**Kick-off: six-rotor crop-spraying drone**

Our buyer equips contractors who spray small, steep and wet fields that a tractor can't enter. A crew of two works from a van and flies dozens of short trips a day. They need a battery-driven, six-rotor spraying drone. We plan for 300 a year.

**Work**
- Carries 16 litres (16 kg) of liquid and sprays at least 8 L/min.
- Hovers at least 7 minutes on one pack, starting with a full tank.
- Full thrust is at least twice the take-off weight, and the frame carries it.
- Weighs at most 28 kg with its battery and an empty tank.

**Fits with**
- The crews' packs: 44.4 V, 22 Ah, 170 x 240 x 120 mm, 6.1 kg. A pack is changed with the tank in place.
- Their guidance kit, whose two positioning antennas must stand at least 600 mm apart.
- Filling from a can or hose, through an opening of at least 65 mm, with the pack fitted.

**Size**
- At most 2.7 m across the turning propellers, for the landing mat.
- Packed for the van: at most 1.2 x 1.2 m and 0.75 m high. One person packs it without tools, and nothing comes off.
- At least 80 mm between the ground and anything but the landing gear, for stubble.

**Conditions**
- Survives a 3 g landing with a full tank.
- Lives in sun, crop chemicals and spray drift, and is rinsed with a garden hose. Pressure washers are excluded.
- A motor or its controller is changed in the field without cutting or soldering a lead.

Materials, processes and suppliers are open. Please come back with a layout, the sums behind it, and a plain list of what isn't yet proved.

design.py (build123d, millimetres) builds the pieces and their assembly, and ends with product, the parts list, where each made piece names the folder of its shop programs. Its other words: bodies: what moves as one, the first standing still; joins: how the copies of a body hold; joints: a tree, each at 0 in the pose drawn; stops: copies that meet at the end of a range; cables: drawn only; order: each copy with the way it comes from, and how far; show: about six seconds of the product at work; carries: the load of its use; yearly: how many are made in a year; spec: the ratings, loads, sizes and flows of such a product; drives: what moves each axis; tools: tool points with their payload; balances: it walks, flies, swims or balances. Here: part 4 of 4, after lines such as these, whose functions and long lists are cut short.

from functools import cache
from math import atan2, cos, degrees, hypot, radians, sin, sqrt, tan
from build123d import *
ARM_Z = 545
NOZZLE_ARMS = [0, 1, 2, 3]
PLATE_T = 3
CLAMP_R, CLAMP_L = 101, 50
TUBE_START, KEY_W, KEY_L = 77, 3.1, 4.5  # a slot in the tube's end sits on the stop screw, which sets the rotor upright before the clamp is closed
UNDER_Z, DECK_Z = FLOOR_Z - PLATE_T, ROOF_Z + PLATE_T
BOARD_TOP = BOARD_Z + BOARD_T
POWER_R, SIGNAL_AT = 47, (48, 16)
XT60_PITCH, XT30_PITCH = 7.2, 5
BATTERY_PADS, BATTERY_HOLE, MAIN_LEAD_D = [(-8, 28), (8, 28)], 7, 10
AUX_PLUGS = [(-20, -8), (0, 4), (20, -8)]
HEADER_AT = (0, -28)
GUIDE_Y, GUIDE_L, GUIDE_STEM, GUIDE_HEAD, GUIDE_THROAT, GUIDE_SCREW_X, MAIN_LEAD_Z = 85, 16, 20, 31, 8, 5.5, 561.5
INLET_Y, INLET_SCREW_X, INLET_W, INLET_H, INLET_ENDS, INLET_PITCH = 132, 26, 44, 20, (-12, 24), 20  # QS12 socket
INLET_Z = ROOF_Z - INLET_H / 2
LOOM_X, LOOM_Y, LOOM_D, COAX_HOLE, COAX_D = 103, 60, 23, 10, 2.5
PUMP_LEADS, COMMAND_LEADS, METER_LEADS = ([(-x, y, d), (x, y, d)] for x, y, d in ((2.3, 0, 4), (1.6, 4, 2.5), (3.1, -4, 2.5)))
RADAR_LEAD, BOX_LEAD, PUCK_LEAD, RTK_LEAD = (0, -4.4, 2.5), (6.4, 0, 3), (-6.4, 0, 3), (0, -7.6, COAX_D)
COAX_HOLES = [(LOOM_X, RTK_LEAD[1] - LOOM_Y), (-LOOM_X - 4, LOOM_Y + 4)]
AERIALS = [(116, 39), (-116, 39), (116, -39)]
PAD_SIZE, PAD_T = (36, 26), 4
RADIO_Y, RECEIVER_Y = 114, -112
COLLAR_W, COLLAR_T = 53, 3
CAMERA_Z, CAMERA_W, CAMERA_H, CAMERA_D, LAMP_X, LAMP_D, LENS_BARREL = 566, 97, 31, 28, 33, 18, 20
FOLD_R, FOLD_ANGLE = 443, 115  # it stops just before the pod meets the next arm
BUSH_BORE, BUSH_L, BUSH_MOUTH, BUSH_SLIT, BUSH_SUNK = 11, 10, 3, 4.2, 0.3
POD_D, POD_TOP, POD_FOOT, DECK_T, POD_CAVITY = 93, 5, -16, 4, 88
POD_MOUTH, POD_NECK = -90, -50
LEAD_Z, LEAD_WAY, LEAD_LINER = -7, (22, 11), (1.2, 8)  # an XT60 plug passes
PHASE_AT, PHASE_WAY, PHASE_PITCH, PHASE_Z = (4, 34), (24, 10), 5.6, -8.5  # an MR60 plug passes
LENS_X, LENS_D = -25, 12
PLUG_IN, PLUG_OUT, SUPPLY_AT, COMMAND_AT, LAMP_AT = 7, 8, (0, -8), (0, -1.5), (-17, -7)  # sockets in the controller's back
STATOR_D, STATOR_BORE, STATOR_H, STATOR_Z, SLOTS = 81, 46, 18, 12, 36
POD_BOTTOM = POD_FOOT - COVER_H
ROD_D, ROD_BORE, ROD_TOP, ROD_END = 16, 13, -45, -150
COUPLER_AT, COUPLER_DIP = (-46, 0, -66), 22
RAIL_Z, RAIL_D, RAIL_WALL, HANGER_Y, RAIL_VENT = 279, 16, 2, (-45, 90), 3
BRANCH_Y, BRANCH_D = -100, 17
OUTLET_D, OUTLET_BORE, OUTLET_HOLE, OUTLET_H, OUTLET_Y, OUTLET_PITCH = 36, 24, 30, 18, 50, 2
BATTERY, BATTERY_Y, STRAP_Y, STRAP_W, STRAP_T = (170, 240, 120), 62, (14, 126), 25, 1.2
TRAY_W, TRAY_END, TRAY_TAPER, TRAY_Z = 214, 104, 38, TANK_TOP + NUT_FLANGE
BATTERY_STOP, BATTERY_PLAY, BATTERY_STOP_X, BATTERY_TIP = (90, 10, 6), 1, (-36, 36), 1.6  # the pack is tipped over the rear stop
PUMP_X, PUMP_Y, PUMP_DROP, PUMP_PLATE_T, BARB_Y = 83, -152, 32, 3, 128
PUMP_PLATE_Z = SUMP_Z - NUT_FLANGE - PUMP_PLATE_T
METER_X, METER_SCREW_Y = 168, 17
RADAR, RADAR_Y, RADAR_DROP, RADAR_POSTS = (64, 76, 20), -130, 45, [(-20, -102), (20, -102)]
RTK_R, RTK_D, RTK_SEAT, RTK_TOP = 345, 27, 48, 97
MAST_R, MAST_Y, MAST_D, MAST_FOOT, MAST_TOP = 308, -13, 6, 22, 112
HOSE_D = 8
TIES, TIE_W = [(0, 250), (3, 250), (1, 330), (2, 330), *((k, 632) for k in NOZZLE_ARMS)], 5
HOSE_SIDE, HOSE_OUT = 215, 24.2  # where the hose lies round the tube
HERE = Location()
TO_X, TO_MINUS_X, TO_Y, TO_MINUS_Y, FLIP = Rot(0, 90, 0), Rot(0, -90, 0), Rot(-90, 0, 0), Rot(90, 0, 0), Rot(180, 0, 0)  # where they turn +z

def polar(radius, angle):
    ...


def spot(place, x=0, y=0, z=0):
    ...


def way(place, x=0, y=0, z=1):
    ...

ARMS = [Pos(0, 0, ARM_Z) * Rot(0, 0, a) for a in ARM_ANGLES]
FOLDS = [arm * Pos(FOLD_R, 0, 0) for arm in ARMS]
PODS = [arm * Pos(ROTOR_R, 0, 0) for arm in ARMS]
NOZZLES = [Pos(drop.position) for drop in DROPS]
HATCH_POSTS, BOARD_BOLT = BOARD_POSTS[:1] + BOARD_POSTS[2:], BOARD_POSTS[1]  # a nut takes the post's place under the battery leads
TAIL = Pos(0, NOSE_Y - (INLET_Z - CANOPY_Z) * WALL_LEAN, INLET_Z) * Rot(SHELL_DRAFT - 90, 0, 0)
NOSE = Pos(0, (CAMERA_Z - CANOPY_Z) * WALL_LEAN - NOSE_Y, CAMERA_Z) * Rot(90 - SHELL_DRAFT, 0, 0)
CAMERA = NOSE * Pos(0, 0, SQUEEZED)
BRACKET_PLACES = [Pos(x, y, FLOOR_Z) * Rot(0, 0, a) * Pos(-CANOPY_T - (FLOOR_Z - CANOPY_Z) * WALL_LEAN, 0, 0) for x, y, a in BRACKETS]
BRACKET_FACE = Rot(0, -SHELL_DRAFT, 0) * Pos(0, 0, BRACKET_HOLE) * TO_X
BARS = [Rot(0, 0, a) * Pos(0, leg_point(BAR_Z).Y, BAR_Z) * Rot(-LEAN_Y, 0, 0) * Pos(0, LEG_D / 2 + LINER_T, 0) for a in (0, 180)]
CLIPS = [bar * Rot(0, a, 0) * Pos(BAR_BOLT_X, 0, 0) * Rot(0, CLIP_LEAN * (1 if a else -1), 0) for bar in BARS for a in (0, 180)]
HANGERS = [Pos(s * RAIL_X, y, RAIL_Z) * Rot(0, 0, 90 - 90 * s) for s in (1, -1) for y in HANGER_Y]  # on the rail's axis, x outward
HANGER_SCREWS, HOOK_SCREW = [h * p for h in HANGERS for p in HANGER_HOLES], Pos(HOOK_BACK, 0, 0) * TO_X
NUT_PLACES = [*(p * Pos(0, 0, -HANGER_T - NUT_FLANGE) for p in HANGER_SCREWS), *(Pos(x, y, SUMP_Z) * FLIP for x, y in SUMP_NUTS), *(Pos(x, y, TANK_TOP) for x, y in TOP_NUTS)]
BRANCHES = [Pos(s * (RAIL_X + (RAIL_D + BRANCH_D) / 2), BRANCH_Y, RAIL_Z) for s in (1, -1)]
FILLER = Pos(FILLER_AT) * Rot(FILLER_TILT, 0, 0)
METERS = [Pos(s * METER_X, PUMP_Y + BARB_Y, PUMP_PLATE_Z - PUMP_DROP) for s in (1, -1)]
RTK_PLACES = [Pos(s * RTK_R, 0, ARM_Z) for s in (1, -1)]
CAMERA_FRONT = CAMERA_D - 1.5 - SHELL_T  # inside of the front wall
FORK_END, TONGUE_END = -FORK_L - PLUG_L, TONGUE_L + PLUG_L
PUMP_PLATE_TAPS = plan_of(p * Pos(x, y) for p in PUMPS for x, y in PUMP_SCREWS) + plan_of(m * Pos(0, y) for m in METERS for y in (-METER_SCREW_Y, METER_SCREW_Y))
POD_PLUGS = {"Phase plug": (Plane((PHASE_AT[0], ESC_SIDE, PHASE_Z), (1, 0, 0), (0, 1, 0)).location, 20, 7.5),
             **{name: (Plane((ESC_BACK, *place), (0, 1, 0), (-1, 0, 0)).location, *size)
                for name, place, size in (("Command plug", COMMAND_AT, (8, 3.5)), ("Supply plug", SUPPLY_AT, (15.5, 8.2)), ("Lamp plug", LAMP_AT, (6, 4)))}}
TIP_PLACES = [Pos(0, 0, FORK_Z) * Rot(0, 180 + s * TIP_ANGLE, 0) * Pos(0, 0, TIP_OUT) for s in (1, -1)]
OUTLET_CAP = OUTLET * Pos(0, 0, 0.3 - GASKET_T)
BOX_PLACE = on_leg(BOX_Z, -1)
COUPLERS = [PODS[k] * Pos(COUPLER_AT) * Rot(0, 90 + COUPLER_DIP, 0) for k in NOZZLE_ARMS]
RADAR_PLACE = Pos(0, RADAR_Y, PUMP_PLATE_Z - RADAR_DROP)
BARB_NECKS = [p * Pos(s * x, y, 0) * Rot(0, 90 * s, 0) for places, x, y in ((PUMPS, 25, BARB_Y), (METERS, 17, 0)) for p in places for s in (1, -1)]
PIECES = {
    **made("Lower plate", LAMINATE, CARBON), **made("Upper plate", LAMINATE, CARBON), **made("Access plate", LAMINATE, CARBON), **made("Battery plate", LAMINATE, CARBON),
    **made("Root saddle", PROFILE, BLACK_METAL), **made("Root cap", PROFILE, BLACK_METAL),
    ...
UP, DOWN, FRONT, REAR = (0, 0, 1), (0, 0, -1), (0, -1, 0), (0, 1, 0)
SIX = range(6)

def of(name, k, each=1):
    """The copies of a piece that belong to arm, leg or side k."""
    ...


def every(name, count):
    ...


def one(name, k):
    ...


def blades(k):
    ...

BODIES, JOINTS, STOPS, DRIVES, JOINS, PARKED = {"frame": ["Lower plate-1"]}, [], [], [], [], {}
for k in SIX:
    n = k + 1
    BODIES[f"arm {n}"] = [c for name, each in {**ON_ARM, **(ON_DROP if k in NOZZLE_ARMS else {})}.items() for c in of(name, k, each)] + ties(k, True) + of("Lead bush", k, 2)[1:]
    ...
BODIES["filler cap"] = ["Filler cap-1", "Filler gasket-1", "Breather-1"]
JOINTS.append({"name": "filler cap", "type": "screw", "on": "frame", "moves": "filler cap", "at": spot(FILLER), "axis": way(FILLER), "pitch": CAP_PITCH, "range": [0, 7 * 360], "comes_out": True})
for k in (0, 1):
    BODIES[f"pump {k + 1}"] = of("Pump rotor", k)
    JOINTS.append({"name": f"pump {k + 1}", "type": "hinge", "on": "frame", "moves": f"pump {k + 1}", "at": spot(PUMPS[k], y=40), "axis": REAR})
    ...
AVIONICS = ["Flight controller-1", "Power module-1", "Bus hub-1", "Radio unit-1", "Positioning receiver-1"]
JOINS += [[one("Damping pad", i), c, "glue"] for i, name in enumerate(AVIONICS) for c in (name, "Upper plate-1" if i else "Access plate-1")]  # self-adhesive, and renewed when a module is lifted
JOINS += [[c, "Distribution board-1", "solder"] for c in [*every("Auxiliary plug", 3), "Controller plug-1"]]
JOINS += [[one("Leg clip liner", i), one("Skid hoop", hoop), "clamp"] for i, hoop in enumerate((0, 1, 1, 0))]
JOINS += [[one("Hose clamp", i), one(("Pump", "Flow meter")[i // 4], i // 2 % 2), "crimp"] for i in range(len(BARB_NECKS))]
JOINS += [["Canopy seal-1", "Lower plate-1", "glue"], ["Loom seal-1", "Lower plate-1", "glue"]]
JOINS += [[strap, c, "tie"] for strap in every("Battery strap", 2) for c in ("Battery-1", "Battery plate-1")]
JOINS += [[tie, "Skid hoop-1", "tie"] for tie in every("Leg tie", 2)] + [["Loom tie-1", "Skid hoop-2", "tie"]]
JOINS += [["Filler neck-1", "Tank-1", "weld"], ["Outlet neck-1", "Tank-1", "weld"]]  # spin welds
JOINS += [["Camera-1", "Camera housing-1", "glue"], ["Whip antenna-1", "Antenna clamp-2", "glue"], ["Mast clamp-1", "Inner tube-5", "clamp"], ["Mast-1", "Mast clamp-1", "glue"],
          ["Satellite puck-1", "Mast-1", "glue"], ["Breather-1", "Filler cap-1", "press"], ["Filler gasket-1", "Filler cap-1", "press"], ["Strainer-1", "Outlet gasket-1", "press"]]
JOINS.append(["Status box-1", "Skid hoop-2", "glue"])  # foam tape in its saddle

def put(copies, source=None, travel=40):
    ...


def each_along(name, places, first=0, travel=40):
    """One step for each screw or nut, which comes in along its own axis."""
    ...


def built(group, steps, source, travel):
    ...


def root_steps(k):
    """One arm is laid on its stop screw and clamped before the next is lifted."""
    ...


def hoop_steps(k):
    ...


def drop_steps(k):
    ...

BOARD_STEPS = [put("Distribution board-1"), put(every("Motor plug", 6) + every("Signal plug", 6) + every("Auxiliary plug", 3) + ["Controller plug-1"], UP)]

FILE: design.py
TANK_STEPS = [
    put("Tank-1"), *each_along("Tank nut", NUT_PLACES), put("Filler neck-1", way(FILLER)), put("Outlet neck-1", DOWN),
    *built("outlet", [put("Outlet cap-1"), put("Outlet gasket-1", UP), put("Strainer-1", UP), put("Outlet elbow-1", DOWN)], DOWN, 60),
    *built("pumps", [put("Pump plate-1"), *(put([one("Pump", k), one("Pump rotor", k)], DOWN) for k in (0, 1)), put(every("Flow meter", 2), DOWN), put(every("Pump screw", len(PUMP_PLATE_TAPS)), DOWN),
                     *built("radar", [put("Terrain radar-1"), put(every("Radar post", 2), UP)], DOWN, 40), put(every("Radar screw", 2), UP)], DOWN, 60),
    put(every("Pump plate screw", 4), DOWN, 70),
    *built("tray", [put("Battery plate-1"), put(every("Battery stop", 2), UP), put(every("Battery stop screw", 4), DOWN)], UP, 40), put(every("Battery plate screw", 4), UP)]
CANOPY_STEPS = [put("Canopy-1"), put("Lead grommet-1", way(TAIL)), put("Camera gasket-1", way(NOSE)), *built("camera", [put("Camera housing-1"), put(["Camera-1", *every("Headlamp", 2)], way(NOSE * FLIP))], way(NOSE), 40), put(every("Camera screw", 2), way(NOSE * FLIP), 20)]
ORDER = [
    put("Lower plate-1"), {"put": ["Canopy seal-1"], "in_place": "wound"},
    *(step for k in SIX for step in built(f"saddle {k + 1}", [put(of("Root saddle", k)), put(of("Saddle dowel", k, 2), DOWN)], UP, 40)), put(every("Saddle screw", 24) + every("Stop screw", 6), DOWN),
    put(every("Canopy bracket", 6), UP), put(every("Bracket screw", 6), DOWN), put(every("Shell post", 4), DOWN), put(every("Shell post screw", 4), UP),
    put([*every("Radio aerial", 2), "Video aerial-1"], DOWN), put(every("Aerial nut", 3), UP),
    put(every("Board spacer", 6), UP), *built("board", BOARD_STEPS, UP, 60), put(every("Board screw", 6), DOWN), put([*every("Board post", len(HATCH_POSTS)), "Board nut-1"], UP),
    *(step for k in (0, 1) for step in built(f"skid {k + 1}", hoop_steps(k), DOWN, 80)), put(every("Leg socket screw", 8), UP),
    *(step for k in SIX for step in root_steps(k)), put("Lead guide-1", UP, 60), put(every("Guide screw", 2), DOWN),
    put("Lower shell-1", DOWN, 70), put(every("Shell washer", 4), DOWN), put(every("Shell screw", 4), DOWN),
    put("Upper plate-1", UP), put(every("Loom grommet", 4), UP), put(every("Deck screw", 24) + every("Retaining screw", 6), UP),
    put("Battery socket-1", REAR, 50), put(every("Socket screw", 2), UP), put("Access plate-1", UP), put(every("Access screw", len(HATCH_POSTS)), UP),
    *built("tank", TANK_STEPS, DOWN, 380),
    *each_along("Tank hanger", [h * TO_X for h in HANGERS]), *each_along("Hook screw", [h * HOOK_SCREW for h in HANGERS]), *each_along("Hanger screw", HANGER_SCREWS),
    *({"put": [one("Leg clip", i), one("Leg clip liner", i)], "in_place": "opened"} for i in range(4)),
    *(put(one("Crossbar", k), way(BARS[k], 0, 1, -4), 60) for k in (0, 1)),
    *each_along("Crossbar washer", [c * TO_MINUS_Y for c in CLIPS]), *each_along("Crossbar bolt", [c * TO_MINUS_Y for c in CLIPS]), *each_along("Crossbar nut", [c * TO_Y for c in CLIPS], travel=12),
    *(step for k in (0, 1) for step in built(f"branch {k + 1}", [put(of("Hose branch", k)), put(of("Branch collet", k), FRONT)], (1 - 2 * k, 0, 0), 40)),
    *(step for k in NOZZLE_ARMS for step in drop_steps(k)),
    {"put": every("Hose clamp", len(BARB_NECKS)), "in_place": "opened"},
    {"put": every("Branch tie", 4) + every("Hose tie", len(TIES)) + every("Leg tie", 2) + ["Loom tie-1"], "in_place": "tied"},
    put(every("Positioning antenna", 2), UP), put("Whip antenna-1", DOWN), put("Mast-1", UP), put("Satellite puck-1", UP), put("Status box-1", way(BOX_PLACE, 0, -1, 0)),
    put(every("Damping pad", 5), UP), put(AVIONICS, UP), {"put": every("Coaxial grommet", 2), "in_place": "opened"}, {"put": ["Loom seal-1"], "in_place": "poured"},
    # The rubber arm collars are slid 5 mm out along their tubes while the canopy is lowered, and then pushed home against it.
    *built("canopy", CANOPY_STEPS, UP, 120), *(step for name in ("Canopy washer", "Canopy screw") for step in each_along(name, [p * BRACKET_FACE for p in BRACKET_PLACES], travel=20)),
    put(every("Propeller hub", 6), UP), put(every("Hub screw", 24), UP), put(every("Pivot sleeve", 12), UP), put(every("Lower blade washer", 12), UP),
    put([c for k in SIX for c in blades(k)], UP), put(every("Upper blade washer", 12), UP), put(every("Blade spring", 12), UP),
    put(every("Hub plate", 6), UP), put(every("Centre screw", 6) + every("Blade bolt", 12), UP),
    *built("filler", [put("Filler cap-1"), put("Filler gasket-1", way(FILLER * FLIP)), put("Breather-1", way(FILLER))], way(FILLER), 30),
    {**put("Battery-1", way(Rot(BATTERY_TIP, 0, 0), 0, 1, 0), 280), "turn": {"at": (0, BATTERY_Y - BATTERY[1] / 2, TRAY_Z + PLATE_T), "axis": (1, 0, 0), "angle": BATTERY_TIP}},
    {"put": every("Battery strap", 2), "in_place": "tied"}, put("Battery plug-1", REAR),
]


def on(body, place, *points):
    """Corners of a cable, given in the frame of what carries it."""
    return [(body, Vector(spot(place, *p))) for p in points]


def fixed(*points):
    return on("frame", HERE, *points)


def cable(d, finish, corners, widest=8):
    """Straight runs between corners, each rounded as widely as its neighbours allow, to so many diameters."""
    runs = [b - a for (_, a), (_, b) in zip(corners, corners[1:])]
    ways = [r.normalized() for r in runs]
    turns = [0, *(radians(a.get_angle(b)) / 2 for a, b in zip(ways, ways[1:])), 0]
    room = [r.length / max(tan(a) + tan(b), 0.001) for r, a, b in zip(runs, turns, turns[1:])]
    through = [(*corners[0], ways[0])]
    for k, (body, corner) in enumerate(corners[1:-1], 1):
        radius, before, after = min(widest * d, room[k - 1], room[k]), ways[k - 1], ways[k]
        through.append((body, corner - before * radius * tan(turns[k]), before))
        if turns[k] > radians(20):
            through.append((body, corner + (after - before).normalized() * radius * (1 / cos(turns[k]) - 1), (before + after).normalized()))
        through.append((body, corner + after * radius * tan(turns[k]), after))
    through.append((*corners[-1], ways[-1]))
    apart = [p for p, q in zip(through, through[1:]) if (q[1] - p[1]).length > 0.5] + through[-1:]
    return {"d": d, "finish": finish, "through": [[body, tuple(point), tuple(heading)] for body, point, heading in apart]}


RED, DARK, CLEAR_HOSE = "red rubber", "black rubber", "#a9cfc8 plastic"
POLES = ((RED, 1), (DARK, -1))
MOTOR_LEAD_Z, PLUG_TOP, SOCKET_Z = BOARD_TOP + 4 - ARM_Z, BOARD_TOP + 16, DECK_Z + PAD_T + 8.5
BUNDLE_R, BRAID_D, BRAID_T, COIL_R, COIL_START, COIL_PITCH, COIL_CORNERS = 2.45, 9.5, 0.3, 16, 135, 70, 12


def through_arm(k, angle):
    """A lead that lies at that angle in the bundle. It is coiled in the inner tube: the fold draws up to 35 mm from the coil's 85, and the coil takes it back."""
    arm, at_fold, (y, z) = f"arm {k + 1}", polar(BUNDLE_R, angle - 90), polar(BUNDLE_R, angle)
    coil = [(COIL_START + COIL_PITCH * n / 4, *polar(COIL_R, angle + 90 * n)) for n in range(COIL_CORNERS)]
    return [*on("frame", ARMS[k], *coil), *on("frame", FOLDS[k], (FORK_END - 15, *at_fold), (-2 * BUSH_L, *at_fold)),
            *on(arm, FOLDS[k], (2 * BUSH_L, *at_fold), (TONGUE_END + 15, *at_fold)), *on(arm, PODS[k], (POD_MOUTH, y, z + LEAD_Z), (POD_NECK + 6, y, z + LEAD_Z))]


def arm_cables(k):
    arm = f"arm {k + 1}"
    phase, command, supply, lamp = (PODS[k] * mouth * Pos(0, 0, PLUG_OUT) for mouth, *_ in POD_PLUGS.values())
    power = [cable(4, colour, on("frame", ARMS[k], (POWER_R + 26, s * XT60_PITCH / 2, MOTOR_LEAD_Z), (CLAMP_R, s * XT60_PITCH / 2, MOTOR_LEAD_Z)) + through_arm(k, 270 + 60 * s)
                   + on(arm, supply, (s * XT60_PITCH / 2, 0, 7), (s * XT60_PITCH / 2, 0, 0))) for colour, s in POLES]
    signal = cable(2.5, "white rubber", on("frame", ARMS[k], (*SIGNAL_AT, BOARD_TOP + 9 - ARM_Z), (*SIGNAL_AT, 6), (TUBE_START + 6, 5, 4)) + through_arm(k, 90) + on(arm, command, (0, 0, 7), (0, 0, 0)))
    # The tubes conduct, so each lead has its own braid from its plug to the fold, and one braid sleeves all three from there to the pod.
    braids = [{**lead, "d": lead["d"] + 2 * BRAID_T, "finish": "black fabric", "through": [p for p in lead["through"] if p[0] == "frame"][:-1]} for lead in (*power, signal)]
    braids.append(cable(BRAID_D, "black fabric", on("frame", FOLDS[k], (FORK_END - 15, 0, 0), (-2 * BUSH_L, 0, 0)) + on(arm, FOLDS[k], (2 * BUSH_L, 0, 0), (TONGUE_END + 15, 0, 0))
                        + on(arm, PODS[k], (POD_MOUTH, 0, LEAD_Z), (POD_NECK - COLLAR_T, 0, LEAD_Z))))
    phases = [cable(4, DARK, on(arm, phase, (x, 0, 0)) + on(arm, PODS[k] * Pos(PHASE_AT), (x, 0, PHASE_Z), (x, 0, STATOR_Z - 2.5)), 3.1) for x in (-PHASE_PITCH, 0, PHASE_PITCH)]
    loop = [(LENS_X, 0, POD_BOTTOM + 4), *((x, y, POD_FOOT + 1) for x, y in ((LENS_X, 0), (-8, 20), (22, 14), (22, -20), (-8, -22), (-32, -4)))]  # lets the cover hang clear while it is unplugged
    return [*power, signal, *braids, *phases, cable(1.5, "white rubber", on(arm, PODS[k], *loop) + on(arm, lamp, (0, 0, 12), (0, 0, 0)))]


def down_the_leg(dx, dy, last=6):
    """The loom from the front left hole of the lower plate, along the leg and behind the crossbar."""
    way_down = [(-LOOM_X, -LOOM_Y, 497), (-101, -112, 458), (-114, -152, 422), (-160, -195, 325), (-150, -211, 268), (-112, -212, 196)]
    return fixed(*((x + dx, y + dy, z - dy * (0.9 if n < 2 else 0.2)) for n, (x, y, z) in enumerate(way_down[:last])))


def from_hub(dx, dy):
    """From the bus hub's front socket down through both plates."""
    return fixed((dx - CLAMP_R, -26, SOCKET_Z + dy / 4), (dx - LOOM_X, dy - LOOM_Y, SOCKET_Z + dy / 4))


def from_controller(dx):
    """From the flight controller's left socket, round the hub and down through both plates."""
    y = dx - 12
    return fixed((-32, y, SOCKET_Z), (dx - 58, y, SOCKET_Z), (dx - 68, -LOOM_Y, SOCKET_Z), (dx - LOOM_X, -LOOM_Y, SOCKET_Z))


def out_along_arm(side, out, y, x):
    """Down through both plates, under the canopy's rim and out behind a side arm, as far as x."""
    hole, dx = (side * out, y), LOOM_X - out
    return fixed((*hole, SOCKET_Z), (*hole, 506), (side * 100, y / 3, 506), (side * 150, 22 + dx / 2, 505), (side * 205, 23.5, ARM_Z + 4 + dx), (side * x, 23.5, ARM_Z + 4 + dx))


def nozzle_hoses(k):
    """From a branch up to the arm, under the fold to the reducer, and on into the drop rod."""
    side, arm, rear = 1 if k < 2 else -1, f"arm {k + 1}", k in (1, 2)
    x, z, (y_tie, z_tie) = side * BRANCHES[0].position.X, RAIL_Z + (-7 if rear else 7), polar(HOSE_OUT, HOSE_SIDE)
    first, second = (r for n, r in TIES if n == k)
    rise = [(x, 40, z), (side * 172, 95, 400), (side * 140, 150, 480)] if rear else [(x, -45, z), (x, 0, z + 25), (side * 176, 10, 390), (side * 135, -20 * side, 470)]
    slack = [(RTK_R, -46, 12), (FOLD_R - 45, -36, 26), (FOLD_R - 10, -35, 8)] if k == 3 else [(FOLD_R - 50, -30, -23)]  # the left hose stands in a loop over its arm
    feed = [*fixed((x, BRANCH_Y + 8, z), *rise), *on("frame", ARMS[k], (first - 65, y_tie - 4, z_tie - 5), (first - 20, y_tie, z_tie), (first + 25, y_tie, z_tie), *slack),
            *on(arm, ARMS[k], (FOLD_R + 90, y_tie - 8, z_tie - 8), (second - 25, y_tie, z_tie), (second + 30, y_tie, z_tie)), *on(arm, COUPLERS[k], (0, 0, -50), (0, 0, -4))]
    tail = on(arm, COUPLERS[k], (0, 0, 4), (0, 0, -COUPLER_AT[0] / cos(radians(COUPLER_DIP)))) + on(arm, PODS[k], (0, 0, ROD_END + 6))
    return [cable(HOSE_D, CLEAR_HOSE, feed, 14), cable(6, CLEAR_HOSE, tail, 3.6)]


def pump_hoses(k):
    """Outlet to pump, pump to flow meter, flow meter to the branch."""
    s, y, z, x = 1 - 2 * k, METERS[k].position.Y, METERS[k].position.Z, BRANCHES[k].position.X
    low = OUTLET_CAP.position.Z - 22
    return [cable(HOSE_D, CLEAR_HOSE, fixed((7 * s, OUTLET_Y - 6, low), (7 * s, 15, low), (7 * s, y, z), (s * (PUMP_X - 29), y, z))),
            cable(HOSE_D, CLEAR_HOSE, fixed((s * (PUMP_X + 29), y, z), (s * (METER_X - 21), y, z))),
            cable(HOSE_D, CLEAR_HOSE, fixed((s * (METER_X + 21), y, z), (s * (METER_X + 56), y, z), (s * (METER_X + 56), y - 50, z + 50), (x, BRANCH_Y - 85, RAIL_Z - 58), (x, BRANCH_Y - 68, RAIL_Z), (x, BRANCH_Y - 8, RAIL_Z)))]


# Rails
#   QS12 plug (250 A, 450 A for a minute, so the fuse opens first), 25 mm2 leads, varnished distribution board. Pulling the plug, or the handset's stop switch, cuts all drives.
#       three 4 mm2 phases on an MR60 plug to each stator, 26 A at rated and 58 A at peak torque; 5 V to each pod lamp
#     three XT30 sockets, each behind a 5 A fuse, two-core leads: the pumps' own controllers, 1.5 A each, and the power module, 1 A
#   12 V, 3 A from the power module, carried on the bus leads: hub, radio unit, receiver, camera, headlamps, radar, status box
#   5 V, 3 A from the power module: flight controller, satellite puck, flow meters
# Signals
#   flight controller, eight-core lead, distribution board, one lead to each speed controller; the motors have no encoders and no brakes
#   flight controller, bus hub: pump commands, flow meters, radar; flight controller: status box, puck
#   receiver: a coaxial lead to each positioning antenna; radio unit: camera, two radio aerials, video aerial, whip
SUPPLY = [
    *(cable(MAIN_LEAD_D, colour, fixed(*((s * INLET_PITCH / 2, y, z) for y, z in ((BATTERY_Y + BATTERY[1] / 2, 455), (230, 455), (230, INLET_Z), (INLET_Y + INLET_ENDS[1] + 34, INLET_Z))))) for colour, s in POLES),
    *(cable(MAIN_LEAD_D, colour, fixed(*((s * INLET_PITCH / 2, INLET_Y + INLET_ENDS[0] - n, INLET_Z) for n in (0, 5)), (x, GUIDE_Y + GUIDE_L / 2 + 5, MAIN_LEAD_Z), (x, y, MAIN_LEAD_Z), (x, y, BOARD_TOP)))
      for (colour, s), (x, y) in zip(POLES[::-1], BATTERY_PADS)),
    cable(4, RED, fixed((*AUX_PLUGS[1], PLUG_TOP), (*AUX_PLUGS[1], 563), (8, 35, 563), (22, 49, SOCKET_Z + 2), (CLAMP_R, 46, SOCKET_Z), (CLAMP_R, 22.5, SOCKET_Z))),
]
DECK = [
    cable(4, DARK, fixed((*HEADER_AT, BOARD_TOP + 9), (*HEADER_AT, 549), (0, -41, 560), (0, -41, SOCKET_Z), (0, -20, SOCKET_Z))),
    *(cable(4, DARK, fixed((*a, SOCKET_Z), (*b, SOCKET_Z))) for a, b in (((32, 0), (85.5, 0)), ((-32, 0), (-84, 0)), ((10, -20), (10, RECEIVER_Y + 16)))),
    cable(4, DARK, fixed((-8, 20, SOCKET_Z), (-8, 40, SOCKET_Z), (-8, 62, SOCKET_Z + 2.5), (-8, RADIO_Y - 21, SOCKET_Z + 2.5))),
    cable(3, DARK, on("frame", CAMERA, (0, 0, CAMERA_FRONT - 10), (0, 0, -13)) + fixed((-14, -147, SOCKET_Z + 3), (-56, -120, SOCKET_Z + 8), (-56, 60, SOCKET_Z + 8), (-52, RADIO_Y - 12, SOCKET_Z + 3), (-29, RADIO_Y - 12, SOCKET_Z + 3))),
    *(cable(1.5, DARK, on("frame", CAMERA, (s * LAMP_X, 5, CAMERA_FRONT - 6), (s * LAMP_X, 5, 7), (15 * s, 5, 7), (2.5 * s, 2, 7), (2.5 * s, 2, -12))
            + fixed((14 + 3 * s, -146, SOCKET_Z + s), (72, -112, SOCKET_Z + s), (CLAMP_R - 7, -42, SOCKET_Z + s), (CLAMP_R - 7, -22.5, SOCKET_Z + s))) for s in (1, -1)),
]
COAXIAL = [
    *(cable(2.5, DARK, fixed((s * 24, RECEIVER_Y, SOCKET_Z), (s * 50, RECEIVER_Y, SOCKET_Z)) + out_along_arm(s, *COAX_HOLES[0], RTK_R - 50)
            + on("frame", RTK_PLACES[k], (-12 * s, 36, 22), (0, 30, 34), (0, 0, 34), (0, 0, RTK_SEAT)), 4) for k, s in enumerate((1, -1))),
    cable(2.5, DARK, fixed((-29, RADIO_Y + 8, SOCKET_Z + 3), (-66, RADIO_Y + 8, SOCKET_Z + 3)) + out_along_arm(-1, -COAX_HOLES[1][0], COAX_HOLES[1][1], RTK_R - 45) + on("frame", RTK_PLACES[1], (0, 26, -29), (0, 4, -29)), 4),
    *(cable(2.5, DARK, fixed((s * 29, RADIO_Y, SOCKET_Z + 3), (s * 60, RADIO_Y, SOCKET_Z + 3), (s * LOOM_X, LOOM_Y - 3, SOCKET_Z + 3), (s * LOOM_X, LOOM_Y - 3, 560), (x, y, 545), (x, y, UNDER_Z + 8))) for s, (x, y) in zip((1, -1), AERIALS)),
    cable(2.5, DARK, fixed((29, RADIO_Y - 10, SOCKET_Z + 3), (58, RADIO_Y - 10, SOCKET_Z + 8), (58, -45, SOCKET_Z + 8), (LOOM_X, 3 - LOOM_Y, SOCKET_Z + 3), (LOOM_X, 3 - LOOM_Y, 560), (*AERIALS[2], 545), (*AERIALS[2], UNDER_Z + 8))),
]
UNDER_TANK = PUMP_PLATE_Z + 8
PUMP_Z = PUMP_PLATE_Z - PUMP_DROP
LOOM = [
    *(cable(d, DARK, fixed((*AUX_PLUGS[n], PLUG_TOP), (*AUX_PLUGS[n], 562), (-48, -20 - 8 * n, 560), (-72, -41.6, 560 - 3 * n), (dx - LOOM_X, -LOOM_Y, 560 - 3 * n)) + down_the_leg(dx, dy)
            + fixed((x - 12, -168, UNDER_TANK), (x, -128, UNDER_TANK + 6), (x, -128, PUMP_Z + 23))) for (dx, dy, d), n, x in zip(PUMP_LEADS, (0, 2), (-PUMP_X, PUMP_X))),
    *(cable(d, DARK, from_hub(dx, dy) + down_the_leg(dx, dy) + fixed((x - 12, -164, UNDER_TANK), (x, -121, UNDER_TANK + 3), (x, -121, PUMP_Z + 23))) for (dx, dy, d), x in zip(COMMAND_LEADS, (-PUMP_X, PUMP_X))),
    *(cable(d, DARK, from_hub(dx, dy) + down_the_leg(dx, dy) + fixed((s * 112 - 14, -168, UNDER_TANK), (s * 135, -120, PUMP_Z), (s * METER_X, -70, PUMP_Z), (s * METER_X, PUMP_Y + BARB_Y - 14, PUMP_Z)))
      for (dx, dy, d), s in zip(METER_LEADS, (-1, 1))),
    cable(RADAR_LEAD[2], DARK, from_hub(*RADAR_LEAD[:2]) + down_the_leg(*RADAR_LEAD[:2])
          + fixed((-52, -165, UNDER_TANK), (-50, RADAR_Y + 16, RADAR_PLACE.position.Z - 10), (-RADAR[0] / 2, RADAR_Y + 16, RADAR_PLACE.position.Z - 10))),
    cable(BOX_LEAD[2], DARK, from_controller(BOX_LEAD[0]) + down_the_leg(*BOX_LEAD[:2], 4) + on("frame", BOX_PLACE, (48, -10, -20), (36, -19, -56), (-4, -19, -62), (-4, -19, -35))),
    cable(PUCK_LEAD[2], DARK, from_controller(PUCK_LEAD[0]) + fixed((PUCK_LEAD[0] - LOOM_X, -LOOM_Y, 502))
          + on("frame", ARMS[4], (135, -64, -42), (185, -56, -40), (240, -22, -14), (MAST_R + 18, MAST_Y - 18, 6), (MAST_R + 20, MAST_Y, 60), (MAST_R + 20, MAST_Y, MAST_TOP - 8)), 5),
]
CABLES = [*SUPPLY, *(c for k in SIX for c in arm_cables(k)), *DECK, *COAXIAL, *LOOM, *(c for k in (0, 1) for c in pump_hoses(k)), *(c for k in NOZZLE_ARMS for c in nozzle_hoses(k))]

FOLDED = {f"fold {k + 1}": FOLD_ANGLE for k in SIX}
product = {
    "name": "Six-rotor agricultural spraying drone",
    "yearly": 300,
    "pieces": PIECES,
    "bodies": BODIES,
    "joins": JOINS,
    "joints": JOINTS,
    "stops": STOPS,
    "drives": DRIVES,
    "tools": [{"on": "Tank-1", "at": [0, -20, 265], "payload_kg": 16}],
    "balances": True,
    "cables": CABLES,
    "order": ORDER,
    "show": [
        {"move": {**{f"rotor {k + 1}": -1800 if k % 2 else 1800 for k in SIX}, "pump 1": 3600, "pump 2": 3600}, "seconds": 3, "steady": True},
        {"move": {name: value + (0 if not name.startswith("rotor") else 1800 if int(name[-1]) % 2 else -1800) for name, value in PARKED.items()}, "seconds": 1.2},
        {"move": FOLDED, "seconds": 1.8},
    ],
    "carries": [{"on": ["Tank-1"], "newtons": 160}],  # 16 litres
    "spec": {
        "grams": 23700,
        "volts": 44.4,
        "loads": [{"on": "Motor bell-1", "newtons": 150, "way": UP},  # one rotor at full thrust
                  {"on": "Tank-1", "newtons": 740, "way": DOWN}],  # full tank, battery and pumps in a 3 g landing
        "flows": [{"of": "water", "bar": 0.02, "in": spot(FILLER, z=5), "out": spot(OUTLET_CAP, 7, -20, -22), "bore": 2},
                  {"of": "water", "bar": 10, "in": spot(NOZZLES[0], z=-134), "out": spot(NOZZLES[0] * TIP_PLACES[0], z=17), "bore": 1}],
    },
}
